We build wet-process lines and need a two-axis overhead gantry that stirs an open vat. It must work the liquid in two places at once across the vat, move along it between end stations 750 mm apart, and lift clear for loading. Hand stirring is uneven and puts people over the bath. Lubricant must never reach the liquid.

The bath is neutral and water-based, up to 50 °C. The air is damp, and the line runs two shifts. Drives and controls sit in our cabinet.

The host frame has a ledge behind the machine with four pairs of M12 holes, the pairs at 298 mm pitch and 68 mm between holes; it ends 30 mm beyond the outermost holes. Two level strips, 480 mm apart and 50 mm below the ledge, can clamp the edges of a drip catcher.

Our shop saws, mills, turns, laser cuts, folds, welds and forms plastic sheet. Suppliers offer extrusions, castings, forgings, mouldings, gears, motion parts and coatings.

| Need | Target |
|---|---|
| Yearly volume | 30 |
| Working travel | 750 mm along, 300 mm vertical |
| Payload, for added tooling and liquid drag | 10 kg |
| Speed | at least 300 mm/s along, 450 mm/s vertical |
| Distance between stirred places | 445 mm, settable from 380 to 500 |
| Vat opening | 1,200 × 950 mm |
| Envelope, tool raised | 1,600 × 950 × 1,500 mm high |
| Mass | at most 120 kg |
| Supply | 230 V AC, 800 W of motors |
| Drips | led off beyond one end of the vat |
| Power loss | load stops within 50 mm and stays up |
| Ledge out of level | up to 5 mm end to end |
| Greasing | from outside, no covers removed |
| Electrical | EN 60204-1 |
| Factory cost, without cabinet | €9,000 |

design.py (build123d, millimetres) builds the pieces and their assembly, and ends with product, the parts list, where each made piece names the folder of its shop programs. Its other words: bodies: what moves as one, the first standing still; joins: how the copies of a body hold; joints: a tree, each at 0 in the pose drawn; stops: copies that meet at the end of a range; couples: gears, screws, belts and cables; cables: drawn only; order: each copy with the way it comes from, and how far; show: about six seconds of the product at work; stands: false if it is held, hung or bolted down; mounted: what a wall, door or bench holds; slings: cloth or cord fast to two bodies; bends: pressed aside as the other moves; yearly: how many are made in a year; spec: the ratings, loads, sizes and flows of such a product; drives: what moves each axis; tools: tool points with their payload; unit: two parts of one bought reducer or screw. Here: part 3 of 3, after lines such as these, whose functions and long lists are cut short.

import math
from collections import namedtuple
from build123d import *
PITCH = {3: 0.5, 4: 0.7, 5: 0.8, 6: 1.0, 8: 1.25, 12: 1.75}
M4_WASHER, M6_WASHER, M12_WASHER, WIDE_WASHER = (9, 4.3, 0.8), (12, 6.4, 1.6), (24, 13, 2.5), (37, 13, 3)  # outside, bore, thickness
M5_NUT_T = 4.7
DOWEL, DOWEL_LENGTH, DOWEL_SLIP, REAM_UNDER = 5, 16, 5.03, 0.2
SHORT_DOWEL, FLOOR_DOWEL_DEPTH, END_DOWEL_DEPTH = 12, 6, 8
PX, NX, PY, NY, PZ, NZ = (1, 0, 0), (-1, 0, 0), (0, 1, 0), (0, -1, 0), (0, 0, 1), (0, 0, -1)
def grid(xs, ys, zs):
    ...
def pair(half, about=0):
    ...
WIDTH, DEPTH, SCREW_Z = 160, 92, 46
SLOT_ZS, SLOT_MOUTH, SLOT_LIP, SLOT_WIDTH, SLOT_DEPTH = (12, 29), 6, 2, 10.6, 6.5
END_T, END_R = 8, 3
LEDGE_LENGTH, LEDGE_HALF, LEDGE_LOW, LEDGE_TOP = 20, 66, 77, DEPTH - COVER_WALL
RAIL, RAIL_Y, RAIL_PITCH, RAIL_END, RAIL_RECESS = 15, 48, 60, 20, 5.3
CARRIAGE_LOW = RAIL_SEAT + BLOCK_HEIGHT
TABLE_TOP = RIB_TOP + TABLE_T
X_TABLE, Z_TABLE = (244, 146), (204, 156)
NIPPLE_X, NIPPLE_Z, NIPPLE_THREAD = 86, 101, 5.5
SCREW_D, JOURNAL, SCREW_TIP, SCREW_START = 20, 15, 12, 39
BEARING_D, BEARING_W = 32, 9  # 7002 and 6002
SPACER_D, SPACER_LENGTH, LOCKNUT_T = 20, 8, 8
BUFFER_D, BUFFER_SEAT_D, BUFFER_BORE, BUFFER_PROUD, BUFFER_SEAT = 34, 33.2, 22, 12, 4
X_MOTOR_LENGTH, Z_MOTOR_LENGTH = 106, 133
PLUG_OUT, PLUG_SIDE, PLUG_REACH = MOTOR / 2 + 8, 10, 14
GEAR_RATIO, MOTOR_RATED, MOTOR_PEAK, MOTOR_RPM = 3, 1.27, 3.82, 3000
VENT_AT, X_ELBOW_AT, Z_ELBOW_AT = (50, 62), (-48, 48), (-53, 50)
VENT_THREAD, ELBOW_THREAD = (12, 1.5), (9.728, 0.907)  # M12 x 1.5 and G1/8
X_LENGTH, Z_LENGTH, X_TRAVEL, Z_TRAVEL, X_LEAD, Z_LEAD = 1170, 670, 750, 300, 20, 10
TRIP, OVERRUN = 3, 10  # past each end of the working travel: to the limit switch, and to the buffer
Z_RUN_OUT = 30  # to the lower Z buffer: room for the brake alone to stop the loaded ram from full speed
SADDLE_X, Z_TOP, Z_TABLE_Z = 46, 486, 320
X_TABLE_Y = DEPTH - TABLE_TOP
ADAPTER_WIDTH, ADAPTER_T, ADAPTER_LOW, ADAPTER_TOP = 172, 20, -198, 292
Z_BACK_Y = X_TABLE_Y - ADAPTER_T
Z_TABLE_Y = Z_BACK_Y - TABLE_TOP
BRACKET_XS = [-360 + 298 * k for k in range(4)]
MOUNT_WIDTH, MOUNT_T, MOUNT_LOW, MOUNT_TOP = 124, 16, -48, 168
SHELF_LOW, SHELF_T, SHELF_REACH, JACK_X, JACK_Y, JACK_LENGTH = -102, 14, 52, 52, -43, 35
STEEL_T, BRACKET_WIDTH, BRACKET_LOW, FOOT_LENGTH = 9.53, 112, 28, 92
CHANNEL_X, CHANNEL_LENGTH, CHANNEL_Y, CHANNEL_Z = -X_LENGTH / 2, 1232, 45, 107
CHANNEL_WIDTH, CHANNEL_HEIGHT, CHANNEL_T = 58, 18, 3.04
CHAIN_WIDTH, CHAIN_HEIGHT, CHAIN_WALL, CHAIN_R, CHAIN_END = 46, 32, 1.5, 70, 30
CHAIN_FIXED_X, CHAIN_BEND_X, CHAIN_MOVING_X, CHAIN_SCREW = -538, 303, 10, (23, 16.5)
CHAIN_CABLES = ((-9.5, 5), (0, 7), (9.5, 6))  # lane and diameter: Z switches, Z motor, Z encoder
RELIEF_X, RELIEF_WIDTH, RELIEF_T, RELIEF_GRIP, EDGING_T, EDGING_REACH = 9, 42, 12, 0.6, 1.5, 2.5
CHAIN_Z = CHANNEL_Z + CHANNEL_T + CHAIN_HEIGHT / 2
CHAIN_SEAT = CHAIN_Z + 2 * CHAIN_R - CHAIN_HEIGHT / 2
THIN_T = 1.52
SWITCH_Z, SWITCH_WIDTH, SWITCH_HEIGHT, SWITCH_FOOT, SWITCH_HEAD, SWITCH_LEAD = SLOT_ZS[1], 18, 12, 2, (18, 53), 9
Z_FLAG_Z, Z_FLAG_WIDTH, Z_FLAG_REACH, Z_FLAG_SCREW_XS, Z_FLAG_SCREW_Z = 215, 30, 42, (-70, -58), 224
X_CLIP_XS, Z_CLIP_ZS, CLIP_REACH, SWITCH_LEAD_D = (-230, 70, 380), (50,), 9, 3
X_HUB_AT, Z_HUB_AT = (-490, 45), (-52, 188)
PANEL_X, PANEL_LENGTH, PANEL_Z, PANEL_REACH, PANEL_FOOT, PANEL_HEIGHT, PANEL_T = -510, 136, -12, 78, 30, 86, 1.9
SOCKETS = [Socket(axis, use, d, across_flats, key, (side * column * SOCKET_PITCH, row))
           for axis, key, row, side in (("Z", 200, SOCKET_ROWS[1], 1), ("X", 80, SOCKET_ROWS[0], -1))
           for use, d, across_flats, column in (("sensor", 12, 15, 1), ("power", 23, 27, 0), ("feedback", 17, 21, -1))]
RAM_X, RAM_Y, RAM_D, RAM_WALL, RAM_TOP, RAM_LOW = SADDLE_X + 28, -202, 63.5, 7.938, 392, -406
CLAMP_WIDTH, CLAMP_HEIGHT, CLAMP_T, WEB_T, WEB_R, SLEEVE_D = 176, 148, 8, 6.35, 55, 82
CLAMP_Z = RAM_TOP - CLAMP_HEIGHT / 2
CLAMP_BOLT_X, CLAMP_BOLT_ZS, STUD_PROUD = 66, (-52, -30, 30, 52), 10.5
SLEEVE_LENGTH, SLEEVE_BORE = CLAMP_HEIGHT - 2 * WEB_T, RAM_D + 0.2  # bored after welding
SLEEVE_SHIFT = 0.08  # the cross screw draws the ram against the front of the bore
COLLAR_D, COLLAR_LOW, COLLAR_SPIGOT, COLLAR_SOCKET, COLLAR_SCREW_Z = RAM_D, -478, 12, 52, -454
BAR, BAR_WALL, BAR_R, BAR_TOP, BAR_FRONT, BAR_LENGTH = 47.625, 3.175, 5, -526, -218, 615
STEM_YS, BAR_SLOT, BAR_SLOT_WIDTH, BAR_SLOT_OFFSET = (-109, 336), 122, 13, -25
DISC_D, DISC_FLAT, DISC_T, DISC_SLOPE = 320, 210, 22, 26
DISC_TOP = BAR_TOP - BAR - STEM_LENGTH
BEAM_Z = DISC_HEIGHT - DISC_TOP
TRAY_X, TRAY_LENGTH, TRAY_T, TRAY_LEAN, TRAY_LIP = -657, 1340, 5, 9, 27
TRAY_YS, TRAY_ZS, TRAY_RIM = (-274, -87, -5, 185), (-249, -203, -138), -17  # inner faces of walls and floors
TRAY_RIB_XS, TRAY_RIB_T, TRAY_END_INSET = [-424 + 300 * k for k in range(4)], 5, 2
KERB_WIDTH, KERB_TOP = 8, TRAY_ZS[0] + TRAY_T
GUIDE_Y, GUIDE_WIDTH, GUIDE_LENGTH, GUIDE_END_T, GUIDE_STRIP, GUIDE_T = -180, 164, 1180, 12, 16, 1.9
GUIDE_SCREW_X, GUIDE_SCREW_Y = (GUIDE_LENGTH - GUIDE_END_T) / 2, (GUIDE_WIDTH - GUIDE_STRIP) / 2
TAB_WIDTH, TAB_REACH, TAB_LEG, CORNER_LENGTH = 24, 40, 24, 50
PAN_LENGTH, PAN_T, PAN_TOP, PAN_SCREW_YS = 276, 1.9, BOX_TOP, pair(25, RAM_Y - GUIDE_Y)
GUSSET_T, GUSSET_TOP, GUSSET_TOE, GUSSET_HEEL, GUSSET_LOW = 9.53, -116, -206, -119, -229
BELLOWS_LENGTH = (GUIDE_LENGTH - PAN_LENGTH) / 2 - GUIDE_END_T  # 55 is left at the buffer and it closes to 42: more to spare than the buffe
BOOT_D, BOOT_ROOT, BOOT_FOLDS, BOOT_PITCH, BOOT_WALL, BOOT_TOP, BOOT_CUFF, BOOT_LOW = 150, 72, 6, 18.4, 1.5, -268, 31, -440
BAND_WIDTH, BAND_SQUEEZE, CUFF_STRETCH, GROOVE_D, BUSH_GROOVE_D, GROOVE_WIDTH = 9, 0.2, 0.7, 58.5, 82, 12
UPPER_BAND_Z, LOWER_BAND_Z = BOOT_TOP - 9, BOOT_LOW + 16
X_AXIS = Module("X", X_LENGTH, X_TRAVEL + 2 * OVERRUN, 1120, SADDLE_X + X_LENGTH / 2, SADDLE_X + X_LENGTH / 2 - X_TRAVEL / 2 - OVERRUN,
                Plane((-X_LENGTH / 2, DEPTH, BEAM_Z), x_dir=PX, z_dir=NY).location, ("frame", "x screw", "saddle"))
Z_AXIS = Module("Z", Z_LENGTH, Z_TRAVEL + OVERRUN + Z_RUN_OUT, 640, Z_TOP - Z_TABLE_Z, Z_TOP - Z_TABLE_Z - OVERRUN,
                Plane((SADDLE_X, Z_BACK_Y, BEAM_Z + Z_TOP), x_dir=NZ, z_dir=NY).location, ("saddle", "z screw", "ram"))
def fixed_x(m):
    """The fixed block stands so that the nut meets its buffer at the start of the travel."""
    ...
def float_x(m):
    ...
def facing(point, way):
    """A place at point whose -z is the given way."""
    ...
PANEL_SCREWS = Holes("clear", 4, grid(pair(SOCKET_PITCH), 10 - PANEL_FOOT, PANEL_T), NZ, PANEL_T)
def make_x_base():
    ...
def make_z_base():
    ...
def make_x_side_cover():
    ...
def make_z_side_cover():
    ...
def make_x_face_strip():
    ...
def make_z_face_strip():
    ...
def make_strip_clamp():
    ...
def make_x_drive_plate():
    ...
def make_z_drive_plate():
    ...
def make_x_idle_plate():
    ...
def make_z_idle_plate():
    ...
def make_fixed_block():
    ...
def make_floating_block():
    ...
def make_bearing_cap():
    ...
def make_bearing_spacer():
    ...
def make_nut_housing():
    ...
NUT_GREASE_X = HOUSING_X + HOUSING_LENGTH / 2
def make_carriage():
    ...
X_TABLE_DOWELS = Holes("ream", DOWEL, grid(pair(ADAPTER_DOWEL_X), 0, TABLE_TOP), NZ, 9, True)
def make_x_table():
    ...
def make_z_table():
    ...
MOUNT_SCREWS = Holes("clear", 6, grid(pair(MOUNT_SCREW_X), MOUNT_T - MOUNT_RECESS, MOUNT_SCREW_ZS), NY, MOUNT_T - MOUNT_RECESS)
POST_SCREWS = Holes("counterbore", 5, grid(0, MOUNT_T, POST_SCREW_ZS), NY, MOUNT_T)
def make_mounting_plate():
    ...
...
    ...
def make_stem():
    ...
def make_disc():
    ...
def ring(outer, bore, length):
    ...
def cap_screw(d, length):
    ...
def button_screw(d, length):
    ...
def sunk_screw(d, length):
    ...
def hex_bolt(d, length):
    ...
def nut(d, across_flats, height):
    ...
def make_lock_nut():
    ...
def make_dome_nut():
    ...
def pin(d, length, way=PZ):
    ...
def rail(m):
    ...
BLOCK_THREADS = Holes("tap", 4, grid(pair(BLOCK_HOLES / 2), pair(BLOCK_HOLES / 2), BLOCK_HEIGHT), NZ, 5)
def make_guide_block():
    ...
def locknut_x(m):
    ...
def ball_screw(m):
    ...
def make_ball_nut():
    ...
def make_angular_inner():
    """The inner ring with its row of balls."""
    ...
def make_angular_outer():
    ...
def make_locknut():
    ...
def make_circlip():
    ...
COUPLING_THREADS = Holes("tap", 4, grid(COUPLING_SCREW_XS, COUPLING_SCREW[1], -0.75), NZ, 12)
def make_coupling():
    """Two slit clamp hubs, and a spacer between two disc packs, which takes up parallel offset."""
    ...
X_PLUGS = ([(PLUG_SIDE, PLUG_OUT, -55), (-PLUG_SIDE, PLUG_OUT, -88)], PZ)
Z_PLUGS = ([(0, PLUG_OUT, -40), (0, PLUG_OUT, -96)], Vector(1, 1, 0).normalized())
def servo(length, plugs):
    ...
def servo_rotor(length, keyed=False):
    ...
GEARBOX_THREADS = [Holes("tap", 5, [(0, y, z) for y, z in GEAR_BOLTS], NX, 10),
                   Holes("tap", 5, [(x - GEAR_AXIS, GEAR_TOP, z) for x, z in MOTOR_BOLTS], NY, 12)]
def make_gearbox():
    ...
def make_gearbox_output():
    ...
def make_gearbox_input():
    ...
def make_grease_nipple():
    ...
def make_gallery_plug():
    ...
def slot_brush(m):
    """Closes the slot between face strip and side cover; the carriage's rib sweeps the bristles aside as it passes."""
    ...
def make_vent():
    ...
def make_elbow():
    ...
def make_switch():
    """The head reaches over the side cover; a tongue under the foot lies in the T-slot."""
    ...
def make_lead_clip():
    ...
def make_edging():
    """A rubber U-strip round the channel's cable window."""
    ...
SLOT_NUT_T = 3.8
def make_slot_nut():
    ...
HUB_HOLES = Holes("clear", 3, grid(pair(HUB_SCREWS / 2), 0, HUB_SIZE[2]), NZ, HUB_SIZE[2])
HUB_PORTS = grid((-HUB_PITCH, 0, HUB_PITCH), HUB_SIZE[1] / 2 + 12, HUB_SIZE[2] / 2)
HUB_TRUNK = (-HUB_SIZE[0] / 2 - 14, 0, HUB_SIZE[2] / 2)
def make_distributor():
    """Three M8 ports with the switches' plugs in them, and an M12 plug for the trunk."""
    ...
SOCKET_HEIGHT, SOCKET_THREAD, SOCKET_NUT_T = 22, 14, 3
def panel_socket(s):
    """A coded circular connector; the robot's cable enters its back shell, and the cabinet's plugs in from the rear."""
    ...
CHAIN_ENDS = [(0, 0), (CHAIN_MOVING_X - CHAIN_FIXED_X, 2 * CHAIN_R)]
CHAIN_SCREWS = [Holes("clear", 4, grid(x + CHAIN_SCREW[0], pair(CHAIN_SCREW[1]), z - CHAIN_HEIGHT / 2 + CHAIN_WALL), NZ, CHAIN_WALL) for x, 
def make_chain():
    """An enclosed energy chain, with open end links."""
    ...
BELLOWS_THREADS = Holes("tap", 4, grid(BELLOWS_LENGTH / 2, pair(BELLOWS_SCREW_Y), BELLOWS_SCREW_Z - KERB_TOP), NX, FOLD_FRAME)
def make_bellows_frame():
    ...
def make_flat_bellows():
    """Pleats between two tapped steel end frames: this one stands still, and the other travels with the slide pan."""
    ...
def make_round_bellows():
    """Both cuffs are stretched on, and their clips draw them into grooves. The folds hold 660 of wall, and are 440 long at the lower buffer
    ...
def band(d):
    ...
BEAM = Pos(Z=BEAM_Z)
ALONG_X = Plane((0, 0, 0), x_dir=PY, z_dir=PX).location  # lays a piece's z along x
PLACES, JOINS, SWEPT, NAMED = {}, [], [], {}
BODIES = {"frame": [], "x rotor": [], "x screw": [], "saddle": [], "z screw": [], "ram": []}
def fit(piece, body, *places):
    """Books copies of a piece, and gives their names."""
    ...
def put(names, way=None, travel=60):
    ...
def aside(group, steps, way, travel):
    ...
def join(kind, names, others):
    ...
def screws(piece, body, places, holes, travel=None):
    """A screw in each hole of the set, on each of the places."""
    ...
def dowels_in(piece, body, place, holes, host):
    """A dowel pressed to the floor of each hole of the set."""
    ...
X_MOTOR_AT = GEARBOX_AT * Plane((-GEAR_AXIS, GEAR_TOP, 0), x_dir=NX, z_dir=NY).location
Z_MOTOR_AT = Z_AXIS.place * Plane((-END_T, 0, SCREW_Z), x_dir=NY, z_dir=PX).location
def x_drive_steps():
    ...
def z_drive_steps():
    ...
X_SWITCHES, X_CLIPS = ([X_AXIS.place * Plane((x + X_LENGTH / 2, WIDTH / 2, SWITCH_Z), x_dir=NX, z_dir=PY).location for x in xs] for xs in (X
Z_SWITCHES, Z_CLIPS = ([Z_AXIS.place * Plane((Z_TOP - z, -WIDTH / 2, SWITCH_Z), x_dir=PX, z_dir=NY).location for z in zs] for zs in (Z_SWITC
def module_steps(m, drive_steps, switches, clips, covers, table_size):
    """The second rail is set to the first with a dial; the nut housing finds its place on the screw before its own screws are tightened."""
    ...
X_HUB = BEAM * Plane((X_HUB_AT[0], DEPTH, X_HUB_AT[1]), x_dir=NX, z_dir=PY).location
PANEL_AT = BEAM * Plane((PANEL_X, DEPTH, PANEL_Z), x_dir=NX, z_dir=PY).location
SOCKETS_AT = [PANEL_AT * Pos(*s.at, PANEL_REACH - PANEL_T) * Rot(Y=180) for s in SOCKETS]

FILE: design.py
CHAIN_AT = BEAM * Pos(CHAIN_FIXED_X, CHANNEL_Y, CHAIN_Z)


def beam_steps():
    """Air fittings, mounting brackets, connector panel and chain channel on the X module."""
    end = X_AXIS.place * Pos(X_LENGTH + END_T)
    plates, channel = [BEAM * Pos(x, DEPTH) for x in BRACKET_XS], BEAM * Pos(CHANNEL_X, CHANNEL_Y, CHANNEL_Z)
    jacks = [at * facing(p, PZ) for at in plates for p in SHELF_JACKS.points]
    steps = [put(fit("Vent", "frame", end * Pos(0, *VENT_AT) * ALONG_X), PX),
             put(fit("Air elbow", "frame", end * Plane((0, *X_ELBOW_AT), x_dir=NY, z_dir=PX).location), PX),
             put(fit("Mounting plate", "frame", *plates), PY), screws("Washer M6", "frame", plates, MOUNT_SCREWS, 20),
             screws("Cap screw M6x18", "frame", [at * Pos(Y=M6_WASHER[2]) for at in plates], MOUNT_SCREWS, 35),
             put(fit("Channel post", "frame", *plates), PZ, 100), screws("Cap screw M5x20", "frame", plates, POST_SCREWS),
             put(fit("Levelling shelf", "frame", *plates), NZ), screws("Cap screw M6x65", "frame", plates, SHELF_SCREWS),
             put(fit("Nut M8", "frame", *jacks), NZ),
             put(fit("Jack bolt M8x35", "frame", *(at * Pos(Z=JACK_LENGTH + SHELF_LOW + WIDTH / 2) for at in jacks)), NZ)]
    for k, at in enumerate(plates):
        back, seat_at = at * Plane((0, MOUNT_T, 0), x_dir=NX, z_dir=PY).location, at * Pos(0, MOUNT_T + STEEL_T, BRACKET_LOW)
        wall, foot = fit("Bracket back", "frame", back), fit("Bracket foot", "frame", seat_at)
        rib = fit("Bracket rib", "frame", seat_at * Pos(-STEEL_T / 2, 0, STEEL_T) * ALONG_X)
        join("weld", foot + rib, wall)  # MAG fillets, painted afterwards
        join("weld", rib, foot)
        steps += [*aside(f"bracket {k + 1}", [put(wall), put(foot, PY), put(rib, PY, 120)], PY, 60), screws("Hex bolt M8x25", "frame", back, BRACKET_BOLTS)]
    panel = [put(fit("Connector panel", "frame", PANEL_AT)), screws("Cap screw M5x16", "frame", PANEL_AT, EARTH_STUD),
             *(put(fit("Nut M5", "frame", PANEL_AT * facing(EARTH_STUD.points[0], NY) * Pos(Z=PANEL_T + M5_NUT_T * k)), PZ, 20) for k in range(2))]
    for s, at in zip(SOCKETS, SOCKETS_AT):
        panel += [put(fit(f"{s.axis} {s.use} socket", "frame", at), NY, 25), put(fit(f"Socket nut M{s.d}", "frame", at * Pos(Z=-PANEL_T - SOCKET_NUT_T)), PY, 30)]
    return steps + [put(fit("Distributor", "frame", X_HUB), PY), screws("Cap screw M3x22", "frame", X_HUB, HUB_HOLES),
                    *aside("panel", panel, PY, 100), screws("Button screw M4x10", "frame", PANEL_AT, PANEL_SCREWS),
                    put(fit("Chain channel", "frame", channel), PZ, 100), screws("Sunk screw M3x10", "frame", channel, CHANNEL_SCREWS),
                    {"put": fit("Edging", "frame", channel), "in_place": "wound"}]  # pushed on round the window's edge


def chain_end_steps(body, k):
    link = CHAIN_AT * Pos(CHAIN_ENDS[k][0], 0, CHAIN_ENDS[k][1])
    at = link * Pos(RELIEF_X)
    lower, upper = at * Pos(-RELIEF_T / 2) * ALONG_X, at * Pos(RELIEF_T / 2) * ALONG_X * Rot(X=180)
    nuts = [link * Pos(p) * Rot(X=180) for p in grid((RELIEF_X, CHAIN_SCREW[0]), pair(CHAIN_SCREW[1]), -CHAIN_HEIGHT / 2 - CHANNEL_T)]
    return [screws("Button screw M4x12", body, CHAIN_AT, CHAIN_SCREWS[k]), put(fit("Cable clamp", body, lower), PZ, 40), put(fit("Cable clamp", body, upper), PZ, 40),
            screws("Button screw M4x45", body, upper, RELIEF_SCREWS), put(fit("Lock nut M4", body, *nuts), NZ, 10)]


ADAPTER_AT = BEAM * Pos(SADDLE_X, X_TABLE_Y)
Z_HUB = ADAPTER_AT * Plane((Z_HUB_AT[0], 0, Z_HUB_AT[1]), x_dir=NZ, z_dir=PY).location
GUIDE_AT = BEAM * Pos(SADDLE_X, GUIDE_Y)
RAM_AT = BEAM * Pos(RAM_X, RAM_Y)


def saddle_steps():
    flag, bracket = ADAPTER_AT * Pos(Z=X_FLAG_Z), BEAM * Pos(CHAIN_MOVING_X, X_TABLE_Y, CHAIN_SEAT)
    z_flag = Z_AXIS.place * Pos(Z_TOP - Z_FLAG_Z, 0, TABLE_TOP)
    gussets = [BEAM * Pos(SADDLE_X + x) * ALONG_X for x in (ADAPTER_WIDTH / 2, -ADAPTER_WIDTH / 2 - GUSSET_T)]
    from_left = GUSSET_HOLES._replace(points=[(x, y, 0) for x, y, _ in GUSSET_HOLES.points], way=PZ)
    return [dowels_in("Dowel", "saddle", X_AXIS.place * Pos(X_AXIS.carriage), X_TABLE_DOWELS, ["X table-1"]),
            put(fit("Adapter plate", "saddle", ADAPTER_AT), NY), screws("Cap screw M6x25", "saddle", ADAPTER_AT, ADAPTER_TO_TABLE),
            {"put": fit("X flag", "saddle", flag), "path": [[200, 0, 0], [0, -60, 0]]}, screws("Button screw M4x10", "saddle", flag, X_FLAG_SCREWS),
            *aside("Z module", module_steps(Z_AXIS, z_drive_steps, Z_SWITCHES, Z_CLIPS, ("Z side cover", "Z left cover"), Z_TABLE), NY, 100),
            screws("Cap screw M6x22", "saddle", ADAPTER_AT, ADAPTER_TO_BASE, 40),
            put(fit("Z flag", "ram", z_flag), NY), screws("Button screw M4x10", "ram", z_flag, Z_FLAG_SCREWS),
            put(fit("Distributor", "saddle", Z_HUB), PY), screws("Cap screw M3x22", "saddle", Z_HUB, HUB_HOLES),
            put(fit("Chain bracket", "saddle", bracket), PY, 120), screws("Cap screw M5x14", "saddle", bracket, CHAIN_BRACKET_SCREWS),
            {"put": fit("Cable chain", "frame", CHAIN_AT), "path": [[0, 0, 62], [0, 300, 0]]},
            *chain_end_steps("frame", 0), *chain_end_steps("saddle", 1),
            put(fit("Gusset", "saddle", gussets[0]), PX), put(fit("Gusset", "saddle", gussets[1]), NX), put(fit("Slide box", "saddle", GUIDE_AT), NZ),
            screws("Cap screw M5x20", "saddle", gussets[0], GUSSET_HOLES), screws("Cap screw M5x20", "saddle", gussets[1], from_left)]


def tray_steps():
    pan, bush = GUIDE_AT * Rot(Z=90), RAM_AT * Pos(Z=PAN_LOW)
    ends = [GUIDE_AT * Rot(Z=a) * Pos(GUIDE_SCREW_X) for a in (0, 180)]
    halves = [GUIDE_AT * Rot(Z=a) * Pos((PAN_LENGTH + BELLOWS_LENGTH) / 2, 0, KERB_TOP) for a in (180, 0)]
    bellows = [fit("Flat bellows", "frame", at) + fit("Bellows frame", "saddle", at * Rot(Z=180)) for at in halves]
    for pleats, frame in bellows:
        join("glue", [pleats], [frame])  # bonded by the bellows' maker
    corner = lambda x, y, z=0: GUIDE_AT * Pos(x * GUIDE_SCREW_X, y * GUIDE_SCREW_Y, TRAY_ZS[1] + z)
    rear_tabs, front_tab = [corner(-1, 1), corner(1, 1)], corner(1, -1)
    corner_plates = [corner(x, y, -THIN_T) * Rot(Z=180 * (x < 0)) for x in (-1, 1) for y in (-1, 1)]
    screen = [put(fit("Slide pan", "saddle", pan)), *(put(unit, PZ) for unit in bellows), *(screws("Button screw M4x5", "saddle", pan, h) for h in PAN_END_SCREWS),
              put(fit("Guide end", "frame", *ends), PZ), *(screws("Cap screw M4x10", "frame", at, GUIDE_END_SCREWS) for at in ends)]
    lean = Plane((TRAY.xs[1] - TRAY_END_INSET - TRAY_T, 0, TRAY_RIM), x_dir=PY, z_dir=Vector(PX).rotate(Axis.Y, TRAY_LEAN)).location
    tray, end = fit("Tray", "frame", BEAM), fit("Tray end", "frame", BEAM * lean)
    ribs = fit("Tray rib", "frame", *(BEAM * Pos(x, TRAY_YS[2] + TRAY_T, TRAY_ZS[2] - TRAY_T) * ALONG_X for x in TRAY_RIB_XS))
    kerb = fit("Tray kerb", "frame", BEAM * Pos(Z=TRAY_ZS[0]))
    join("glue", end + ribs + kerb, tray)  # two-part methacrylate
    rear_bolts, front_bolt = [at * Pos(0, TAB_REACH, THIN_T) for at in rear_tabs], front_tab * facing(FRONT_TAB_HOLES[1].points[0], NY)

    def through_tray(places, way):
        outside = [at * Pos(Z=-THIN_T - TRAY_T) * Rot(X=180) for at in places]
        return [put(fit("Button screw M4x14", "frame", *places), way, 20), put(fit("Washer M4", "frame", *outside), -Vector(way), 20),
                put(fit("Lock nut M4", "frame", *(at * Pos(Z=M4_WASHER[2]) for at in outside)), -Vector(way), 20)]

    return [*aside("screen", screen, NZ, 80), screws("Button screw M4x10", "saddle", pan, PAN_SCREWS),
            put(fit("Guide strip", "frame", corner(0, -1, -THIN_T - GUIDE_T) * Rot(Z=180)), NY),
            put(fit("Guide strip", "frame", corner(0, 1, -THIN_T - GUIDE_T)), PY, 300), put(fit("Corner plate", "frame", *corner_plates), PZ, 30),
            put(fit("Rear tab", "frame", *rear_tabs) + fit("Front tab", "frame", front_tab), PZ, 30),
            put(fit("Button screw M4x12", "frame", corner(-1, -1), *(at * Pos(Z=THIN_T) for at in (*rear_tabs, front_tab))), PZ, 20),
            *aside("tray", [put(tray), put(kerb, PZ, 260), put(end, PX), put(ribs, NZ, 80)], NZ, 260),
            *through_tray(rear_bolts, PZ), *through_tray([front_bolt], PY),
            put(fit("Ram bush", "saddle", bush), NZ, 80), put(fit("Washer M4", "saddle", *(GUIDE_AT * Pos(p) for p in BOX_BUSH_SCREWS.points)), PZ, 10),
            screws("Cap screw M4x25", "saddle", GUIDE_AT * Pos(Z=M4_WASHER[2]), BOX_BUSH_SCREWS)]

def ram_steps():
    plate_at, sleeve_at = BEAM * Plane((SADDLE_X, Z_TABLE_Y, CLAMP_Z), x_dir=PX, z_dir=NY).location, RAM_AT * Pos(Z=CLAMP_Z)
    plate, sleeve = fit("Clamp plate", "ram", plate_at), fit("Clamp sleeve", "ram", sleeve_at * Pos(Y=SLEEVE_SHIFT))
    webs = fit("Clamp web", "ram", sleeve_at * Pos(Z=SLEEVE_LENGTH / 2), sleeve_at * Pos(Z=-CLAMP_HEIGHT / 2))
    collar_at = RAM_AT * Pos(Z=COLLAR_LOW)
    tube, collar = fit("Ram", "ram", RAM_AT * Pos(Z=RAM_LOW)), fit("Collar", "ram", collar_at)
    stub, bar = fit("Stub", "ram", RAM_AT * Pos(Z=BAR_TOP)), fit("Crossbar", "ram", RAM_AT * Pos(Z=BAR_TOP - BAR / 2))
    join("weld", webs, plate + sleeve)  # MAG fillets; then the plate is faced, and the sleeve bored parallel to it
    join("weld", collar, tube)  # TIG, dressed flush
    join("weld", stub, bar)  # TIG, all round at the top wall and at the bottom wall
    boot = fit("Round bellows", "saddle", RAM_AT * Pos(Z=BOOT_TOP))
    upper, lower = fit("Upper band", "saddle", RAM_AT * Pos(Z=UPPER_BAND_Z) * Rot(Z=135)), fit("Lower band", "ram", RAM_AT * Pos(Z=LOWER_BAND_Z) * Rot(Z=-140))
    join("clamp", upper + lower, boot)
    join("press", boot, ["Ram bush-1", *collar])
    stems, tops = ([RAM_AT * Pos(0, y, z) for y in STEM_YS] for z in (DISC_TOP, BAR_TOP))
    unders, crush = [at * Pos(Z=-DISC_T) * Rot(X=180) for at in stems], fit("Crush sleeve", "ram", *(at * Pos(Z=BAR_WALL - BAR) for at in tops))
    tool = [put(bar), put(stub, PZ), put(crush[:1], NY, 140), put(crush[1:], PY, 90),
            put(fit("Stem", "ram", *stems), NZ), put(fit("Stud M12x80", "ram", *(at * Pos(Z=13.5) for at in tops)), PZ, 100),
            put(fit("Washer M12", "ram", *tops), PZ, 20), put(fit("Dome nut M12", "ram", *(at * Pos(Z=M12_WASHER[2]) for at in tops)), PZ, 20),
            put(fit("Disc", "ram", *stems), NZ), put(fit("Disc washer", "ram", *unders), NZ, 40),
            put(fit("Hex bolt M12x20", "ram", *(at * Pos(Z=WIDE_WASHER[2]) for at in unders)), NZ, 70)]
    nuts = lambda side: {"put": fit("Nut M8", "ram", *(plate_at * Pos(p) for p in CLAMP_BOLTS.points if p[0] * side > 0)),
                         "path": [[0, -STUD_PROUD - 0.5, 0], [60 * side, 0, 0]]}
    return [put(fit("Stud M8x35", "ram", *(plate_at * Pos(p) * Pos(Z=STUD_PROUD) for p in CLAMP_BOLTS.points)), NY, 40),
            *aside("clamp", [put(sleeve), put(webs[:1], PZ), put(webs[1:], NZ), put(plate, PY)], NY, 60), nuts(-1), nuts(1),
            *aside("ram", [put(tube), put(collar, NZ)], NZ, 900), screws("Hex bolt M8x80", "ram", sleeve_at * Pos(Y=SLEEVE_SHIFT), SLEEVE_SCREW),
            put(boot, NZ, 260), {"put": upper, "in_place": "opened"}, {"put": lower, "in_place": "opened"},
            *aside("tool", tool, NZ, 100), screws("Cap screw M12x60", "ram", collar_at, COLLAR_SCREW)]


ORDER = [*module_steps(X_AXIS, x_drive_steps, X_SWITCHES, X_CLIPS, ("X side cover", "X side cover"), X_TABLE),
         *beam_steps(), *saddle_steps(), *tray_steps(), *ram_steps()]


def copies(piece, shape):
    return [place * shape for place in PLACES[piece]]


# ---------------------------------------------------------------- cables
def spot(place, point):
    return (place * Pos(*point)).position - Vector(0, 0, BEAM_Z)


def lay(body, corners, r):
    """Points and directions of a cable that runs straight between corners and rounds them with radius r."""
    corners = [Vector(c) for c in corners]
    ways = [(b - a).normalized() for a, b in zip(corners, corners[1:])]
    points = [(corners[0], ways[0])]
    for corner, before, after in zip(corners[1:], ways, ways[1:]):
        reach = r * math.tan(math.radians(before.get_angle(after) / 2))
        points += [(corner - before * reach, before), (corner + after * reach, after)]
    points.append((corners[-1], ways[-1]))
    points = [p for p, q in zip(points, points[1:]) if (p[0] - q[0]).length > 1] + points[-1:]
    return [[body, [round(v, 2) for v in p + Vector(0, 0, BEAM_Z)], [round(v, 3) for v in way]] for p, way in points]


def cable(d, *runs, finish="black rubber"):
    return {"d": d, "finish": finish, "through": [point for body, corners in runs for point in lay(body, corners, 3 * d)]}


def cables():
    sockets = [spot(at, (0, 0, SOCKET_HEIGHT)) for at in SOCKETS_AT]
    x_plugs, z_plugs = ([spot(at, Vector(p) + Vector(way) * PLUG_REACH) for p in points] for at, (points, way) in ((X_MOTOR_AT, X_PLUGS), (Z_MOTOR_AT, Z_PLUGS)))
    x_leads, z_leads = ([spot(at, (0, SWITCH_HEAD[0], SWITCH_LEAD)) for at in switches] for switches in (X_SWITCHES, Z_SWITCHES))
    x_ports, z_ports = ([spot(at, p) for p in HUB_PORTS] for at in (X_HUB, Z_HUB))
    trunk, upper, low = spot(Z_HUB, HUB_TRUNK), CHAIN_Z + 2 * CHAIN_R, WIDTH / 2 + 4
    x_trunk, x_run, z_run = spot(X_HUB, HUB_TRUNK), DEPTH - SWITCH_Z - CLIP_REACH, Z_BACK_Y - SWITCH_Z - CLIP_REACH
    above = lambda p, z: (p.X, p.Y, z)
    ahead = lambda p, d: p - Vector(0, 3 * d + 1, 0)

    def through_chain(k, drop_x, rise_y, *onward):
        (lane, d), socket = CHAIN_CABLES[k], sockets[k]
        y = CHANNEL_Y + lane
        fixed = [socket, ahead(socket, d), (drop_x, rise_y, low), (drop_x, y, low), (drop_x, y, CHAIN_Z), (CHAIN_BEND_X, y, CHAIN_Z)]
        return cable(d, ("frame", fixed), ("saddle", [(CHAIN_BEND_X, y, upper), (onward[0], y, upper), *onward[1:]]))

    back = lambda p, by: p + Vector(-by, by, 0)
    step = lambda p, y, z=None: (p.X, y, p.Z if z is None else z)
    return [
        through_chain(0, -571, 130, trunk.X, above(trunk, upper), trunk),  # Z switches
        through_chain(1, -562, 120, -45, back(z_plugs[0], 28), z_plugs[0]),  # Z motor and brake
        through_chain(2, -553, 106, -57, back(z_plugs[1], 38), z_plugs[1]),  # Z encoder
        cable(7, ("frame", [sockets[4], ahead(sockets[4], 7), above(x_plugs[0], -5), x_plugs[0]])),  # X motor
        cable(6, ("frame", [sockets[5], ahead(sockets[5], 6), above(x_plugs[1], 30), x_plugs[1]])),  # X encoder
        cable(SWITCH_LEAD_D, ("frame", [x_leads[0], step(x_leads[0], x_ports[0].Y), above(x_ports[0], x_leads[0].Z), x_ports[0]])),
        cable(SWITCH_LEAD_D, ("frame", [x_leads[1], step(x_leads[1], 60), step(x_leads[1], 80, 94), step(x_ports[1], 80, 94), above(x_ports[1], 94), x_ports[1]])),
        cable(SWITCH_LEAD_D, ("frame", [x_leads[2], step(x_leads[2], x_run), (-372, x_run, x_leads[2].Z), (-392, x_run, 99), step(x_ports[2], x_run, 99),
                            above(x_ports[2], 99), x_ports[2]])),
        cable(SWITCH_LEAD_D, ("saddle", [z_leads[0], step(z_leads[0], z_ports[0].Y), step(z_leads[0], z_ports[0].Y, z_ports[0].Z), z_ports[0]])),
        cable(SWITCH_LEAD_D, ("saddle", [z_leads[1], step(z_leads[1], -52), step(z_leads[1], -32, z_ports[1].Z), step(z_leads[1], z_ports[1].Y, z_ports[1].Z), z_ports[1]])),
        cable(SWITCH_LEAD_D, ("saddle", [z_leads[2], step(z_leads[2], z_run), step(z_leads[2], z_run, z_ports[2].Z),
                             step(z_leads[2], z_ports[2].Y, z_ports[2].Z), z_ports[2]])),
        cable(5, ("frame", [x_trunk, x_trunk + Vector(16, 0, 0), above(x_trunk + Vector(16, 0, 0), sockets[3].Z),
                            step(sockets[3], x_trunk.Y), sockets[3]])),  # X switches
    ]


if __name__ == "__main__":
    assembly = Compound(children=[
        *copies("Carriage", make_carriage()),  # Carriage
        *copies("Dowel", pin(DOWEL, DOWEL_LENGTH)),  # Dowel
        *copies("X base", make_x_base()),  # X base
        *copies("Slot nut", make_slot_nut()),  # Slot nut
        *copies("X rail", rail(X_AXIS)),  # X rail
        *copies("Guide block", make_guide_block()),  # Guide block
        *copies("X ball screw", ball_screw(X_AXIS)),  # X ball screw
        *copies("X ball nut", make_ball_nut()),  # X ball nut
        *copies("Fixed block", make_fixed_block()),  # Fixed block
        *copies("Floating block", make_floating_block()),  # Floating block
        *copies("Buffer", ring(BUFFER_D, BUFFER_BORE, BUFFER_PROUD + BUFFER_SEAT)),  # Buffer
        *copies("Angular inner ring", make_angular_inner()),  # Angular inner ring
        *copies("Angular outer ring", make_angular_outer()),  # Angular outer ring
        *copies("Floating inner ring", ring(20.4, JOURNAL, BEARING_W)),  # Floating inner ring
        *copies("Floating outer ring", ring(BEARING_D, 21, BEARING_W)),  # Floating outer ring
        *copies("Circlip", make_circlip()),  # Circlip
        *copies("Coupling", make_coupling()),  # Coupling
        *copies("Bearing cap", make_bearing_cap()),  # Bearing cap
        *copies("Short dowel", pin(DOWEL, SHORT_DOWEL)),  # Short dowel
        *copies("Grease nipple", make_grease_nipple()),  # Grease nipple
        *copies("Gallery plug", make_gallery_plug()),  # Gallery plug
        *copies("X slot brush", slot_brush(X_AXIS)),  # X slot brush
        *copies("Z slot brush", slot_brush(Z_AXIS)),  # Z slot brush
        *copies("Nut housing", make_nut_housing()),  # Nut housing
        *copies("Bearing spacer", make_bearing_spacer()),  # Bearing spacer
        *copies("Locknut", make_locknut()),  # Locknut
        *copies("X idle plate", make_x_idle_plate()),  # X idle plate
        *copies("Gearbox output", make_gearbox_output()),  # Gearbox output
        *copies("Gearbox", make_gearbox()),  # Gearbox
        *copies("Gearbox input", make_gearbox_input()),  # Gearbox input
        *copies("X drive plate", make_x_drive_plate()),  # X drive plate
        *copies("X motor", servo(X_MOTOR_LENGTH, X_PLUGS)),  # X motor
        *copies("X motor rotor", servo_rotor(X_MOTOR_LENGTH, keyed=True)),  # X motor rotor
        *copies("X face strip", make_x_face_strip()),  # X face strip
        *copies("Strip clamp", make_strip_clamp()),  # Strip clamp
        *copies("X side cover", make_x_side_cover()),  # X side cover
        *copies("X table", make_x_table()),  # X table
        *copies("Switch", make_switch()),  # Switch
        *copies("Vent", make_vent()),  # Vent
        *copies("Air elbow", make_elbow()),  # Air elbow
        *copies("Mounting plate", make_mounting_plate()),  # Mounting plate
        *copies("Channel post", make_channel_post()),  # Channel post
        *copies("Levelling shelf", make_levelling_shelf()),  # Levelling shelf
        *copies("Nut M8", nut(8, 13, 6.8)),  # Nut M8
        *copies("Bracket back", make_bracket_back()),  # Bracket back
        *copies("Bracket foot", make_bracket_foot()),  # Bracket foot
        *copies("Bracket rib", make_bracket_rib()),  # Bracket rib
        *copies("Connector panel", make_connector_panel()),  # Connector panel
        *copies("Z sensor socket", panel_socket(SOCKETS[0])),  # Z sensor socket
        *copies("Z power socket", panel_socket(SOCKETS[1])),  # Z power socket
        *copies("Z feedback socket", panel_socket(SOCKETS[2])),  # Z feedback socket
        *copies("X sensor socket", panel_socket(SOCKETS[3])),  # X sensor socket
        *copies("X power socket", panel_socket(SOCKETS[4])),  # X power socket
        *copies("X feedback socket", panel_socket(SOCKETS[5])),  # X feedback socket
        *copies("Socket nut M12", nut(SOCKETS[0].d, SOCKETS[0].across_flats, SOCKET_NUT_T)),  # Socket nut M12
        *copies("Socket nut M23", nut(SOCKETS[1].d, SOCKETS[1].across_flats, SOCKET_NUT_T)),  # Socket nut M23
        *copies("Socket nut M17", nut(SOCKETS[2].d, SOCKETS[2].across_flats, SOCKET_NUT_T)),  # Socket nut M17
        *copies("Distributor", make_distributor()),  # Distributor
        *copies("Chain channel", make_chain_channel()),  # Chain channel
        *copies("Adapter plate", make_adapter_plate()),  # Adapter plate
        *copies("X flag", make_x_flag()),  # X flag
        *copies("Z base", make_z_base()),  # Z base
        *copies("Z rail", rail(Z_AXIS)),  # Z rail
        *copies("Z ball screw", ball_screw(Z_AXIS)),  # Z ball screw
        *copies("Z ball nut", make_ball_nut()),  # Z ball nut
        *copies("Z idle plate", make_z_idle_plate()),  # Z idle plate
        *copies("Z motor rotor", servo_rotor(Z_MOTOR_LENGTH)),  # Z motor rotor
        *copies("Z drive plate", make_z_drive_plate()),  # Z drive plate
        *copies("Z motor", servo(Z_MOTOR_LENGTH, Z_PLUGS)),  # Z motor
        *copies("Z face strip", make_z_face_strip()),  # Z face strip
        *copies("Z side cover", make_z_side_cover()),  # Z side cover
        *copies("Z left cover", make_z_side_cover()),  # Z left cover
        *copies("Z table", make_z_table()),  # Z table
        *copies("Z flag", make_z_flag()),  # Z flag
        *copies("Chain bracket", make_chain_bracket()),  # Chain bracket
        *copies("Cable chain", make_chain()),  # Cable chain
        *copies("Gusset", make_gusset()),  # Gusset
        *copies("Slide box", make_slide_box()),  # Slide box
        *copies("Flat bellows", make_flat_bellows()),  # Flat bellows
        *copies("Bellows frame", make_bellows_frame()),  # Bellows frame
        *copies("Slide pan", make_slide_pan()),  # Slide pan
        *copies("Corner plate", make_corner_plate()),  # Corner plate
        *copies("Guide end", make_guide_end()),  # Guide end
        *copies("Tray", make_tray()),  # Tray
        *copies("Tray end", make_tray_end()),  # Tray end
        *copies("Tray rib", make_tray_rib()),  # Tray rib
        *copies("Tray kerb", make_tray_kerb()),  # Tray kerb
        *copies("Guide strip", make_guide_strip()),  # Guide strip
        *copies("Rear tab", make_rear_tab()),  # Rear tab
        *copies("Front tab", make_front_tab()),  # Front tab
        *copies("Lock nut M4", make_lock_nut()),  # Lock nut M4
        *copies("Washer M4", ring(*M4_WASHER)),  # Washer M4
        *copies("Washer M6", ring(*M6_WASHER)),  # Washer M6
        *copies("Nut M5", nut(5, 8, M5_NUT_T)),  # Nut M5
        *copies("Cable clamp", make_cable_clamp()),  # Cable clamp
        *copies("Edging", make_edging()),  # Edging
        *copies("Lead clip", make_lead_clip()),  # Lead clip
        *copies("Ram bush", make_ram_bush()),  # Ram bush
        *copies("Clamp plate", make_clamp_plate()),  # Clamp plate
        *copies("Clamp sleeve", make_clamp_sleeve()),  # Clamp sleeve
        *copies("Clamp web", make_clamp_web()),  # Clamp web
        *copies("Ram", make_ram()),  # Ram
        *copies("Collar", make_collar()),  # Collar
        *copies("Stub", make_stub()),  # Stub
        *copies("Crossbar", make_crossbar()),  # Crossbar
        *copies("Round bellows", make_round_bellows()),  # Round bellows
        *copies("Upper band", band(BUSH_GROOVE_D + 2 * BOOT_WALL)),  # Upper band
        *copies("Lower band", band(GROOVE_D + 2 * BOOT_WALL)),  # Lower band
        *copies("Stem", make_stem()),  # Stem
        *copies("Stud M12x80", pin(12, 80, NZ)),  # Stud M12x80
        *copies("Washer M12", ring(*M12_WASHER)),  # Washer M12
        *copies("Disc washer", ring(*WIDE_WASHER)),  # Disc washer
        *copies("Crush sleeve", make_crush_sleeve()),  # Crush sleeve
        *copies("Dome nut M12", make_dome_nut()),  # Dome nut M12
        *copies("Disc", make_disc()),  # Disc
        *copies("Stud M8x35", pin(8, 35, NZ)),  # Stud M8x35
        *copies("Button screw M3x12", button_screw(3, 12)),  # Button screw M3x12
        *copies("Button screw M4x5", button_screw(4, 5)),  # Button screw M4x5
        *copies("Button screw M4x8", button_screw(4, 8)),  # Button screw M4x8
        *copies("Button screw M4x10", button_screw(4, 10)),  # Button screw M4x10
        *copies("Button screw M4x12", button_screw(4, 12)),  # Button screw M4x12
        *copies("Button screw M4x14", button_screw(4, 14)),  # Button screw M4x14
        *copies("Button screw M4x45", button_screw(4, 45)),  # Button screw M4x45
        *copies("Cap screw M3x22", cap_screw(3, 22)),  # Cap screw M3x22
        *copies("Cap screw M4x10", cap_screw(4, 10)),  # Cap screw M4x10
        *copies("Cap screw M4x12", cap_screw(4, 12)),  # Cap screw M4x12
        *copies("Cap screw M4x16", cap_screw(4, 16)),  # Cap screw M4x16
        *copies("Cap screw M4x25", cap_screw(4, 25)),  # Cap screw M4x25
        *copies("Cap screw M5x14", cap_screw(5, 14)),  # Cap screw M5x14
        *copies("Cap screw M5x16", cap_screw(5, 16)),  # Cap screw M5x16
        *copies("Cap screw M5x20", cap_screw(5, 20)),  # Cap screw M5x20
        *copies("Cap screw M5x60", cap_screw(5, 60)),  # Cap screw M5x60
        *copies("Cap screw M6x18", cap_screw(6, 18)),  # Cap screw M6x18
        *copies("Cap screw M6x20", cap_screw(6, 20)),  # Cap screw M6x20
        *copies("Cap screw M6x22", cap_screw(6, 22)),  # Cap screw M6x22
        *copies("Cap screw M6x25", cap_screw(6, 25)),  # Cap screw M6x25
        *copies("Cap screw M6x65", cap_screw(6, 65)),  # Cap screw M6x65
        *copies("Cap screw M12x60", cap_screw(12, 60)),  # Cap screw M12x60
        *copies("Hex bolt M8x25", hex_bolt(8, 25)),  # Hex bolt M8x25
        *copies("Hex bolt M8x80", hex_bolt(8, 80)),  # Hex bolt M8x80
        *copies("Jack bolt M8x35", hex_bolt(8, JACK_LENGTH)),  # Jack bolt M8x35
        *copies("Hex bolt M12x20", hex_bolt(12, 20)),  # Hex bolt M12x20
        *copies("Sunk screw M3x10", sunk_screw(3, 10)),  # Sunk screw M3x10
    ])


# ---------------------------------------------------------------- product
def made(names, material, finish):
    return {name: {"folder": name.lower().replace(" ", "_"), "material": material, "finish": finish} for name in names}


def bought(name, finish, grams, material="steel", threads=()):
    return {"bought": name, "finish": finish, "grams": grams, "material": material, **({"threads": list(threads)} if threads else {})}


def thread(male, d, pitch, start, end):
    return {"male": male, "d": d, "pitch": pitch, "from": list(start), "to": list(end)}


def tapped(*sets):
    return [thread(False, h.size, PITCH[h.size], p, Vector(p) + Vector(h.way) * h.depth) for h in sets for p in h.points]


def thrust(torque, lead, ratio=1):
    """Force at the nut: 90% in the ball screw, 95% in a gearbox."""
    return round(torque * ratio * (0.95 if ratio > 1 else 1) * 0.9 * 2 * math.pi * 1000 / lead)


def grease_ways(m, table_size):
    """From each nipple to its guide block's port, or into the ball nut."""
    point = lambda *p: [round(v, 2) for v in (m.place * Pos(m.carriage) * Pos(*p)).position]
    ends = [(x, y, CARRIAGE_LOW - 4) for x in pair(NIPPLE_X) for y in pair(RAIL_Y)] + [(NUT_GREASE_X, 0, SCREW_Z + SCREW_D / 2 + 2)]
    return [{"of": "grease", "bar": 20, "in": point(x, math.copysign(table_size[1] / 2, y), NIPPLE_Z), "out": point(x, y, z)} for x, y, z in ends]


ALU, EXTRUDED, ALU_SHEET, STEEL, STAINLESS = "aluminium 6061-T6", "aluminium 6063-T6", "aluminium 5052-H32", "mild steel S235", "stainless steel 304"
GREY, GREEN, MOTOR_GREY = "#9c9c9c anodised", "#6c9a6c anodised", "#757992 paint"
STANDARDS = {"Cap screw": "ISO4762", "Button screw": "ISO7380", "Sunk screw": "ISO10642", "Hex bolt": "ISO4017", "Jack bolt": "ISO4017",
             "Stud": "ROD", "Nut": "ISO4032", "Lock nut": "ISO10511", "Washer": "ISO7089", "Dome nut": "DIN1587"}
X_MOTOR = "AC servo motor 60 mm, 230 V 400 W 2.8 A, 1.27 N m, 3000 rpm, 2500-line encoder"
Z_MOTOR = X_MOTOR + ", 24 V 10 W spring brake 2 N m"
GEARBOX = "right-angle bevel planetary gearbox, size 60, 3:1"
ANGULAR = "angular contact ball bearing 7002 AC-2RZ, 15 x 32 x 9, sealed and greased, matched back to back with light preload"
FLOATING = "deep groove ball bearing 6002-2RS, 15 x 32 x 9, sealed and greased"
FLAT_BELLOWS = "flat bellows 164 x 36, coated polyester, 15 folds, 42 to 850 long over its tapped steel end frames of 164 x 31"
PIECES = {
    **made(["X base", "Z base"], EXTRUDED, "#565a70 anodised"),
    **made(["X side cover", "Z side cover"], EXTRUDED, GREEN),
    "Z left cover": {"folder": "z_side_cover", "material": EXTRUDED, "finish": "#b0aaaa anodised"},
    **made(["X face strip", "Z face strip", "Strip clamp"], ALU_SHEET, GREY),
    **made(["X drive plate", "X idle plate"], ALU, "#5c5a82 anodised"),
    **made(["Z drive plate", "Z idle plate", "Carriage", "Nut housing", "Fixed block", "Floating block", "Levelling shelf", "Channel post"], ALU, GREY),
    **made(["X table", "Z table"], ALU, "#dadada anodised"),
    **made(["Mounting plate"], ALU, "#939b9b anodised"),
    **made(["Adapter plate", "Gusset", "Guide end"], ALU, "#85878a anodised"),
    **made(["Slide box"], ALU, "#666e70 anodised"),
    **made(["Chain channel"], ALU_SHEET, "#3d4144 anodised"),
    **made(["Chain bracket"], ALU_SHEET, GREY),
    **made(["Bearing cap", "Connector panel"], STEEL, "zinc steel"),
    **made(["Bearing spacer"], "steel C45", "blackened steel"),
    **made(["Bracket back", "Bracket foot", "Bracket rib"], STEEL, "#8a8580 paint"),
    **made(["Clamp plate", "Clamp web", "Clamp sleeve", "X flag", "Z flag"], STEEL, "blackened steel"),
    **made(["Slide pan", "Guide strip", "Corner plate", "Rear tab", "Front tab"], STAINLESS, "#8c8c8c stainless steel"),
    **made(["Ram", "Collar", "Stub"], STAINLESS, "#56585b stainless steel"),
    **made(["Crossbar"], STAINLESS, "#2c2e30 stainless steel"),
    **made(["Stem", "Crush sleeve"], "stainless steel 316", "#484a4d stainless steel"),
    **made(["Disc"], "acetal (POM)", "#6c6c6c plastic"),
    **made(["Ram bush", "Cable clamp"], "acetal (POM)", "#c8c8c8 plastic"),
    **made(["Tray", "Tray end", "Tray rib", "Tray kerb"], "PET", "#5a5a5a clear"),
    **{name: {"bought": f"{STANDARDS[kind]} {size}"} for name in PLACES for kind, _, size in [name.rpartition(" ")] if kind in STANDARDS and size[0] == "M"},
    # What faces the vat, through the tray's slot or under its floor, is stainless.
    "Button screw M4x10": {"bought": "ISO7380 M4x10", "material": STAINLESS},
    "Button screw M4x14": {"bought": "ISO7380 M4x14", "material": STAINLESS},
    "Lock nut M4": {"bought": "ISO10511 M4", "material": STAINLESS},
    "Washer M4": {"bought": "ISO7089 M4", "material": STAINLESS},
    "Stud M12x80": {"bought": "ROD M12x80", "material": "stainless steel 316"},
    "Washer M12": {"bought": "ISO7089 M12", "material": "stainless steel 316"},
    "Hex bolt M12x20": {"bought": "ISO4017 M12x20", "material": "stainless steel 316"},
    "Disc washer": bought("wide washer ISO 7093, 13 x 37 x 3", "stainless steel", 22, "stainless steel 316"),
    "Dome nut M12": {"bought": "DIN1587 M12", "material": "stainless steel 316", "finish": "#1f5a2a paint"},
    "Hex bolt M8x80": {"bought": "ISO4017 M8x80", "finish": "#1f5a2a paint"},  # class 10.9
    "Cap screw M12x60": {"bought": "ISO4762 M12x60", "material": "stainless steel 316", "finish": "#1f5a2a paint"},  # A4-80
    "Dowel": {"bought": f"ISO2338 {DOWEL}x{DOWEL_LENGTH}"},
    "Short dowel": {"bought": f"ISO2338 {DOWEL}x{SHORT_DOWEL}"},
    "Grease nipple": bought("funnel grease nipple DIN 3405 A, M6", "zinc steel", 2, threads=[thread(True, 6, PITCH[6], (0, 0, 0), (0, 0, -NIPPLE_THREAD))]),
    "Gallery plug": bought("socket sealing screw M6, precoated", "zinc steel", 1, threads=[thread(True, 6, PITCH[6], (0, 0, 0), (0, 0, -NIPPLE_THREAD))]),
    "Floating inner ring": bought(FLOATING, "steel", 13),
    "Floating outer ring": bought(FLOATING, "steel", 17),
    "Angular inner ring": bought(ANGULAR, "steel", 14),
    "Angular outer ring": bought(ANGULAR, "steel", 17),
    "Guide block": bought("HGH15CA linear guide block, preloaded, with top grease port", "steel", 180, threads=tapped(BLOCK_THREADS)),
    "Locknut": bought("bearing locknut M15 x 1, with locking set screw", "blackened steel", 18, threads=[thread(False, JOURNAL, 1, (0, 0, 0), (0, 0, LOCKNUT_T))]),
    "Circlip": {**bought("circlip DIN 471 15 x 1", "blackened steel", 1, "spring steel"), "flexible": True},
    "Buffer": bought("urethane buffer ring 34 x 22 x 16", "#c8a030 rubber", 10, "TPU"),
    "Coupling": bought("double disc coupling 39 x 48, clamp hubs 14 and 12, 10 N m rated, 20 peak, 0.25 parallel offset", "aluminium", 120, "aluminium",
                       tapped(COUPLING_THREADS)),
    "X motor": bought(X_MOTOR, MOTOR_GREY, 950, "aluminium"),
    "X motor rotor": bought(X_MOTOR, "steel", 350),
    "Z motor": bought(Z_MOTOR, MOTOR_GREY, 1380, "aluminium"),
    "Z motor rotor": bought(Z_MOTOR, "steel", 420),
    "Gearbox": bought(GEARBOX, MOTOR_GREY, 1350, "aluminium", tapped(*GEARBOX_THREADS)),
    "Gearbox input": bought(GEARBOX, "steel", 150),
    "Gearbox output": bought(GEARBOX, "steel", 200),
    "Switch": bought("inductive proximity switch, PNP, 10-30 V DC, 2 mm, IP65, with lead and M8 plug", "black plastic", 25, "PBT-GF30"),
    "Lead clip": bought("screw-down cable clip for a 3 mm lead", "black plastic", 1, "PA6"),
    "Edging": bought("edge protector strip for 3 mm sheet, 130 long", "black rubber", 2, "rubber EPDM"),
    "Slot nut": bought("T-slot nut M4, slot 6", "zinc steel", 4, threads=[thread(False, 4, 0.7, (0, 0, -SLOT_LIP), (0, 0, -SLOT_LIP - SLOT_NUT_T))]),
    "Distributor": bought("passive sensor distributor, 3 x M8 to M12, 24 V 2 A", "black plastic", 45, "PBT-GF30"),
    "Vent": bought("breather vent M12 x 1.5", "black plastic", 5, "PA6", [thread(True, *VENT_THREAD, (0, 0, 0), (0, 0, -7))]),
    "Air elbow": bought("push-in swivel elbow G1/8, 8 mm tube", "black plastic", 14, "PBT-GF30", [thread(True, *ELBOW_THREAD, (0, 0, 0), (0, 0, -6))]),
    "Cable chain": {**bought("enclosed energy chain 46 x 32, R70, 1350 long, with end links", "#9a9a9a plastic", 800, "PA6"), "flexible": True},
    "Flat bellows": bought(FLAT_BELLOWS, "#5e5e5e fabric", 310, "fabric", tapped(BELLOWS_THREADS)),
    "Bellows frame": bought(FLAT_BELLOWS, "#5e5e5e paint", 140, threads=tapped(BELLOWS_THREADS)),
    "Round bellows": bought("round bellows, 6 folds of 150 and 5 of 110, 100 to 540 long over its cuffs of 86 and 63.5", "#a0a0a0 rubber", 300, "silicone"),
    "Upper band": {**bought("worm-drive hose clip 80-100, 9 wide", "stainless steel", 26, STAINLESS), "flexible": True},
    "Lower band": {**bought("worm-drive hose clip 50-70, 9 wide", "stainless steel", 23, STAINLESS), "flexible": True},
}
for axis, lead in ((X_AXIS, X_LEAD), (Z_AXIS, Z_LEAD)):
    unit, end = f"rolled ball screw 20 x {lead}, C7, with flanged nut and machined ends", locknut_x(axis) - 2
    PIECES[f"{axis.name} rail"] = bought(f"HGR15 profile rail, {axis.rail} long", "steel", round(1.45 * axis.rail))
    PIECES[f"{axis.name} ball screw"] = bought(unit, "steel", round(2.1 * float_x(axis)), threads=[thread(True, JOURNAL, 1, (end, 0, 0), (end + LOCKNUT_T + 5, 0, 0))])
    PIECES[f"{axis.name} ball nut"] = bought(unit, "steel", 310)
    PIECES[f"{axis.name} slot brush"] = {**bought(f"self-adhesive sealing strip brush, soft bristles in an aluminium back, 32 wide, {axis.length - 2 * LEDGE_LENGTH - 1} long",
                                                  "#2a2a2a anodised", round(0.07 * axis.length), "aluminium"), "flexible": True}
INSERTS = {"sensor": ("5 poles, 60 V 4 A", 15), "power": ("3 poles, earth and 4 for a brake, 630 V 20 A", 75), "feedback": ("17 poles, 60 V 2 A", 35)}
for s in SOCKETS:
    insert, grams = INSERTS[s.use]
    PIECES[f"{s.axis} {s.use} socket"] = bought(f"circular panel connector M{s.d}, {insert}, coding {'AB'[s.axis == 'Z']}", "nickel", grams, "brass",
                                                [thread(True, s.d, 1, (0, 0, 0), (0, 0, -SOCKET_THREAD))])
    PIECES[f"Socket nut M{s.d}"] = bought(f"connector nut M{s.d} x 1", "nickel", round(s.d / 5), "brass", [thread(False, s.d, 1, (0, 0, 0), (0, 0, SOCKET_NUT_T))])

X_SCREW_AT, Z_SCREW_AT = (list((m.place * Pos(fixed_x(m) + BEARING_W, 0, SCREW_Z)).position) for m in (X_AXIS, Z_AXIS))
X_RANGE, Z_RANGE = pair(X_TRAVEL / 2 + OVERRUN), [-Z_TRAVEL - Z_RUN_OUT, OVERRUN]  # buffer to buffer; the controller keeps to the working travel
TOOL_POINT = [RAM_X, RAM_Y, BEAM_Z + BAR_TOP]

product = {
    "name": "Two-axis overhead agitating gantry",
    "yearly": 30,
    "pieces": PIECES,
    "bodies": BODIES,
    "joins": JOINS,
    "joints": [
        {"name": "x", "type": "slide", "on": "frame", "moves": "saddle", "at": [SADDLE_X, DEPTH - SCREW_Z, BEAM_Z], "axis": [1, 0, 0], "range": X_RANGE},
        {"name": "z", "type": "slide", "on": "saddle", "moves": "ram", "at": [SADDLE_X, Z_BACK_Y - SCREW_Z, BEAM_Z + Z_TABLE_Z], "axis": [0, 0, 1], "range": Z_RANGE},
        {"name": "x screw", "type": "hinge", "on": "frame", "moves": "x screw", "at": X_SCREW_AT, "axis": [1, 0, 0]},
        {"name": "x rotor", "type": "hinge", "on": "frame", "moves": "x rotor", "at": list(X_MOTOR_AT.position), "axis": [0, 0, 1]},
        {"name": "z screw", "type": "hinge", "on": "saddle", "moves": "z screw", "at": Z_SCREW_AT, "axis": [0, 0, 1]},
    ],
    "couples": [
        {"follows": "x screw", "drive": "x", "ratio": -360 / X_LEAD, "between": ["X ball screw-1", "X ball nut-1"], "unit": True},
        {"follows": "x rotor", "drive": "x screw", "ratio": -GEAR_RATIO, "between": ["Gearbox input-1", "Gearbox output-1"], "unit": True},
        {"follows": "z screw", "drive": "z", "ratio": -360 / Z_LEAD, "between": ["Z ball screw-1", "Z ball nut-1"], "unit": True},
    ],
    "stops": [{"joint": joint, "at": at, "between": [NAMED[joint.upper()]["nut"], buffer]}
              for joint, ends in (("x", X_RANGE), ("z", Z_RANGE[::-1])) for at, buffer in zip(ends, NAMED[joint.upper()]["buffers"])],
    "drives": [
        {"joint": "x", "by": ["X motor-1", "X motor rotor-1"], "rated": thrust(MOTOR_RATED, X_LEAD, GEAR_RATIO), "peak": thrust(MOTOR_RATED, X_LEAD, GEAR_RATIO),
         "speed": round(MOTOR_RPM / 60 / GEAR_RATIO * X_LEAD), "brake": False},
        {"joint": "z", "by": ["Z motor-1", "Z motor rotor-1"], "rated": thrust(MOTOR_RATED, Z_LEAD), "peak": thrust(MOTOR_PEAK, Z_LEAD),
         "speed": round(MOTOR_RPM / 60 * Z_LEAD), "brake": True},
    ],
    "tools": [{"on": "Crossbar-1", "at": TOOL_POINT, "payload_kg": 10}],
    # The bellows fold, and the energy chain rolls, between the two bodies that their ends are fast to; none is ever taut or stops an axis
    "slings": [["Flat bellows-1", "frame", "saddle"], ["Flat bellows-2", "frame", "saddle"], ["Round bellows-1", "saddle", "ram"], ["Cable chain-1", "frame", "saddle"]],
    "bends": SWEPT,
    # The cabinet (left out) holds the isolator, a 6 A breaker, two 400 W servo drives, the controller, the 24 V supply and the safety relay.
    # Each drive limits its motor's current and trips on overload. Drive 1 is capped at the motor's rated torque, to spare the X guide blocks.
    # Drive 2 has a braking resistor of 50 ohms, 200 W, for the descending ram.
    # Rails: 230 V AC, 6 A, mains to the drives; three-phase 200 V, 2.8 A rated, each drive to its motor, with 8.5 A peak on Z only;
    #        24 V DC, 2.5 A, supply to brake and switches; 5 V, 0.2 A, each drive to its encoder.
    # X motor: drive 1, X power socket, cable 4 (4 x 0.75 mm2 with earth).  X encoder: drive 1, X feedback socket, cable 5.
    # Z motor: drive 2, Z power socket, cable 2 (4 x 0.5 mm2 with earth, and 2 x 0.25 for the brake, 0.42 A from drive 2's brake relay).
    # Z encoder: drive 2, Z feedback socket, cable 3.
    # X limit, home and limit switches: cables 6 to 8, Distributor-1, cable 12, X sensor socket, controller inputs 1 to 3.
    # Z limit, home and limit switches: cables 9 to 11, Distributor-2, cable 1, Z sensor socket, controller inputs 4 to 6.
    # Earth: the cabinet's own conductor goes between the two nuts of the M5 stud on the connector panel, whose screws bite bare threads in the X base;
    #        each motor, and the saddle by the Z motor, is also earthed through its power cable.
    # The robot runs inside the host's guard. The cabinet's two-channel stop button and the guard's interlock halt both axes, drop the brake,
    # and take the torque off both drives.
    # The two air elbows take the host's own 8 mm extraction hoses, which draw air in through the slot brushes.
    "cables": cables(),
    # Screws and studs without a lock nut are set with medium threadlocker, but for those in plastic and the earth stud.
    # The ram bush is nipped up for good once the ram hangs in it, and the cables are laid before their clamps close; the order shows each once
    "order": ORDER,
    "show": [{"move": {"x": -240}, "seconds": 1.2}, {"move": {"z": -260}, "seconds": 0.85}, {"move": {"z": -140}, "seconds": 0.4}, {"move": {"z": -260}, "seconds": 0.4},
             {"move": {"z": 0}, "seconds": 0.85}, {"move": {"x": 200}, "seconds": 2.1}, {"move": {"z": -260}, "seconds": 0.85}, {"move": {"z": 0}, "seconds": 0.85}],
    "stands": False,
    # M12 bolts hold the four feet; the host's clamp strips hold the tray by its two lips, shimmed to the slide pan once the X module is level.
    "mounted": [*(f"Bracket foot-{k + 1}" for k in range(len(BRACKET_XS))), "Tray-1"],
    "spec": {"grams": 102000, "volts": 230, "watts": 800,
             "flows": grease_ways(X_AXIS, X_TABLE) + grease_ways(Z_AXIS, Z_TABLE)},
}
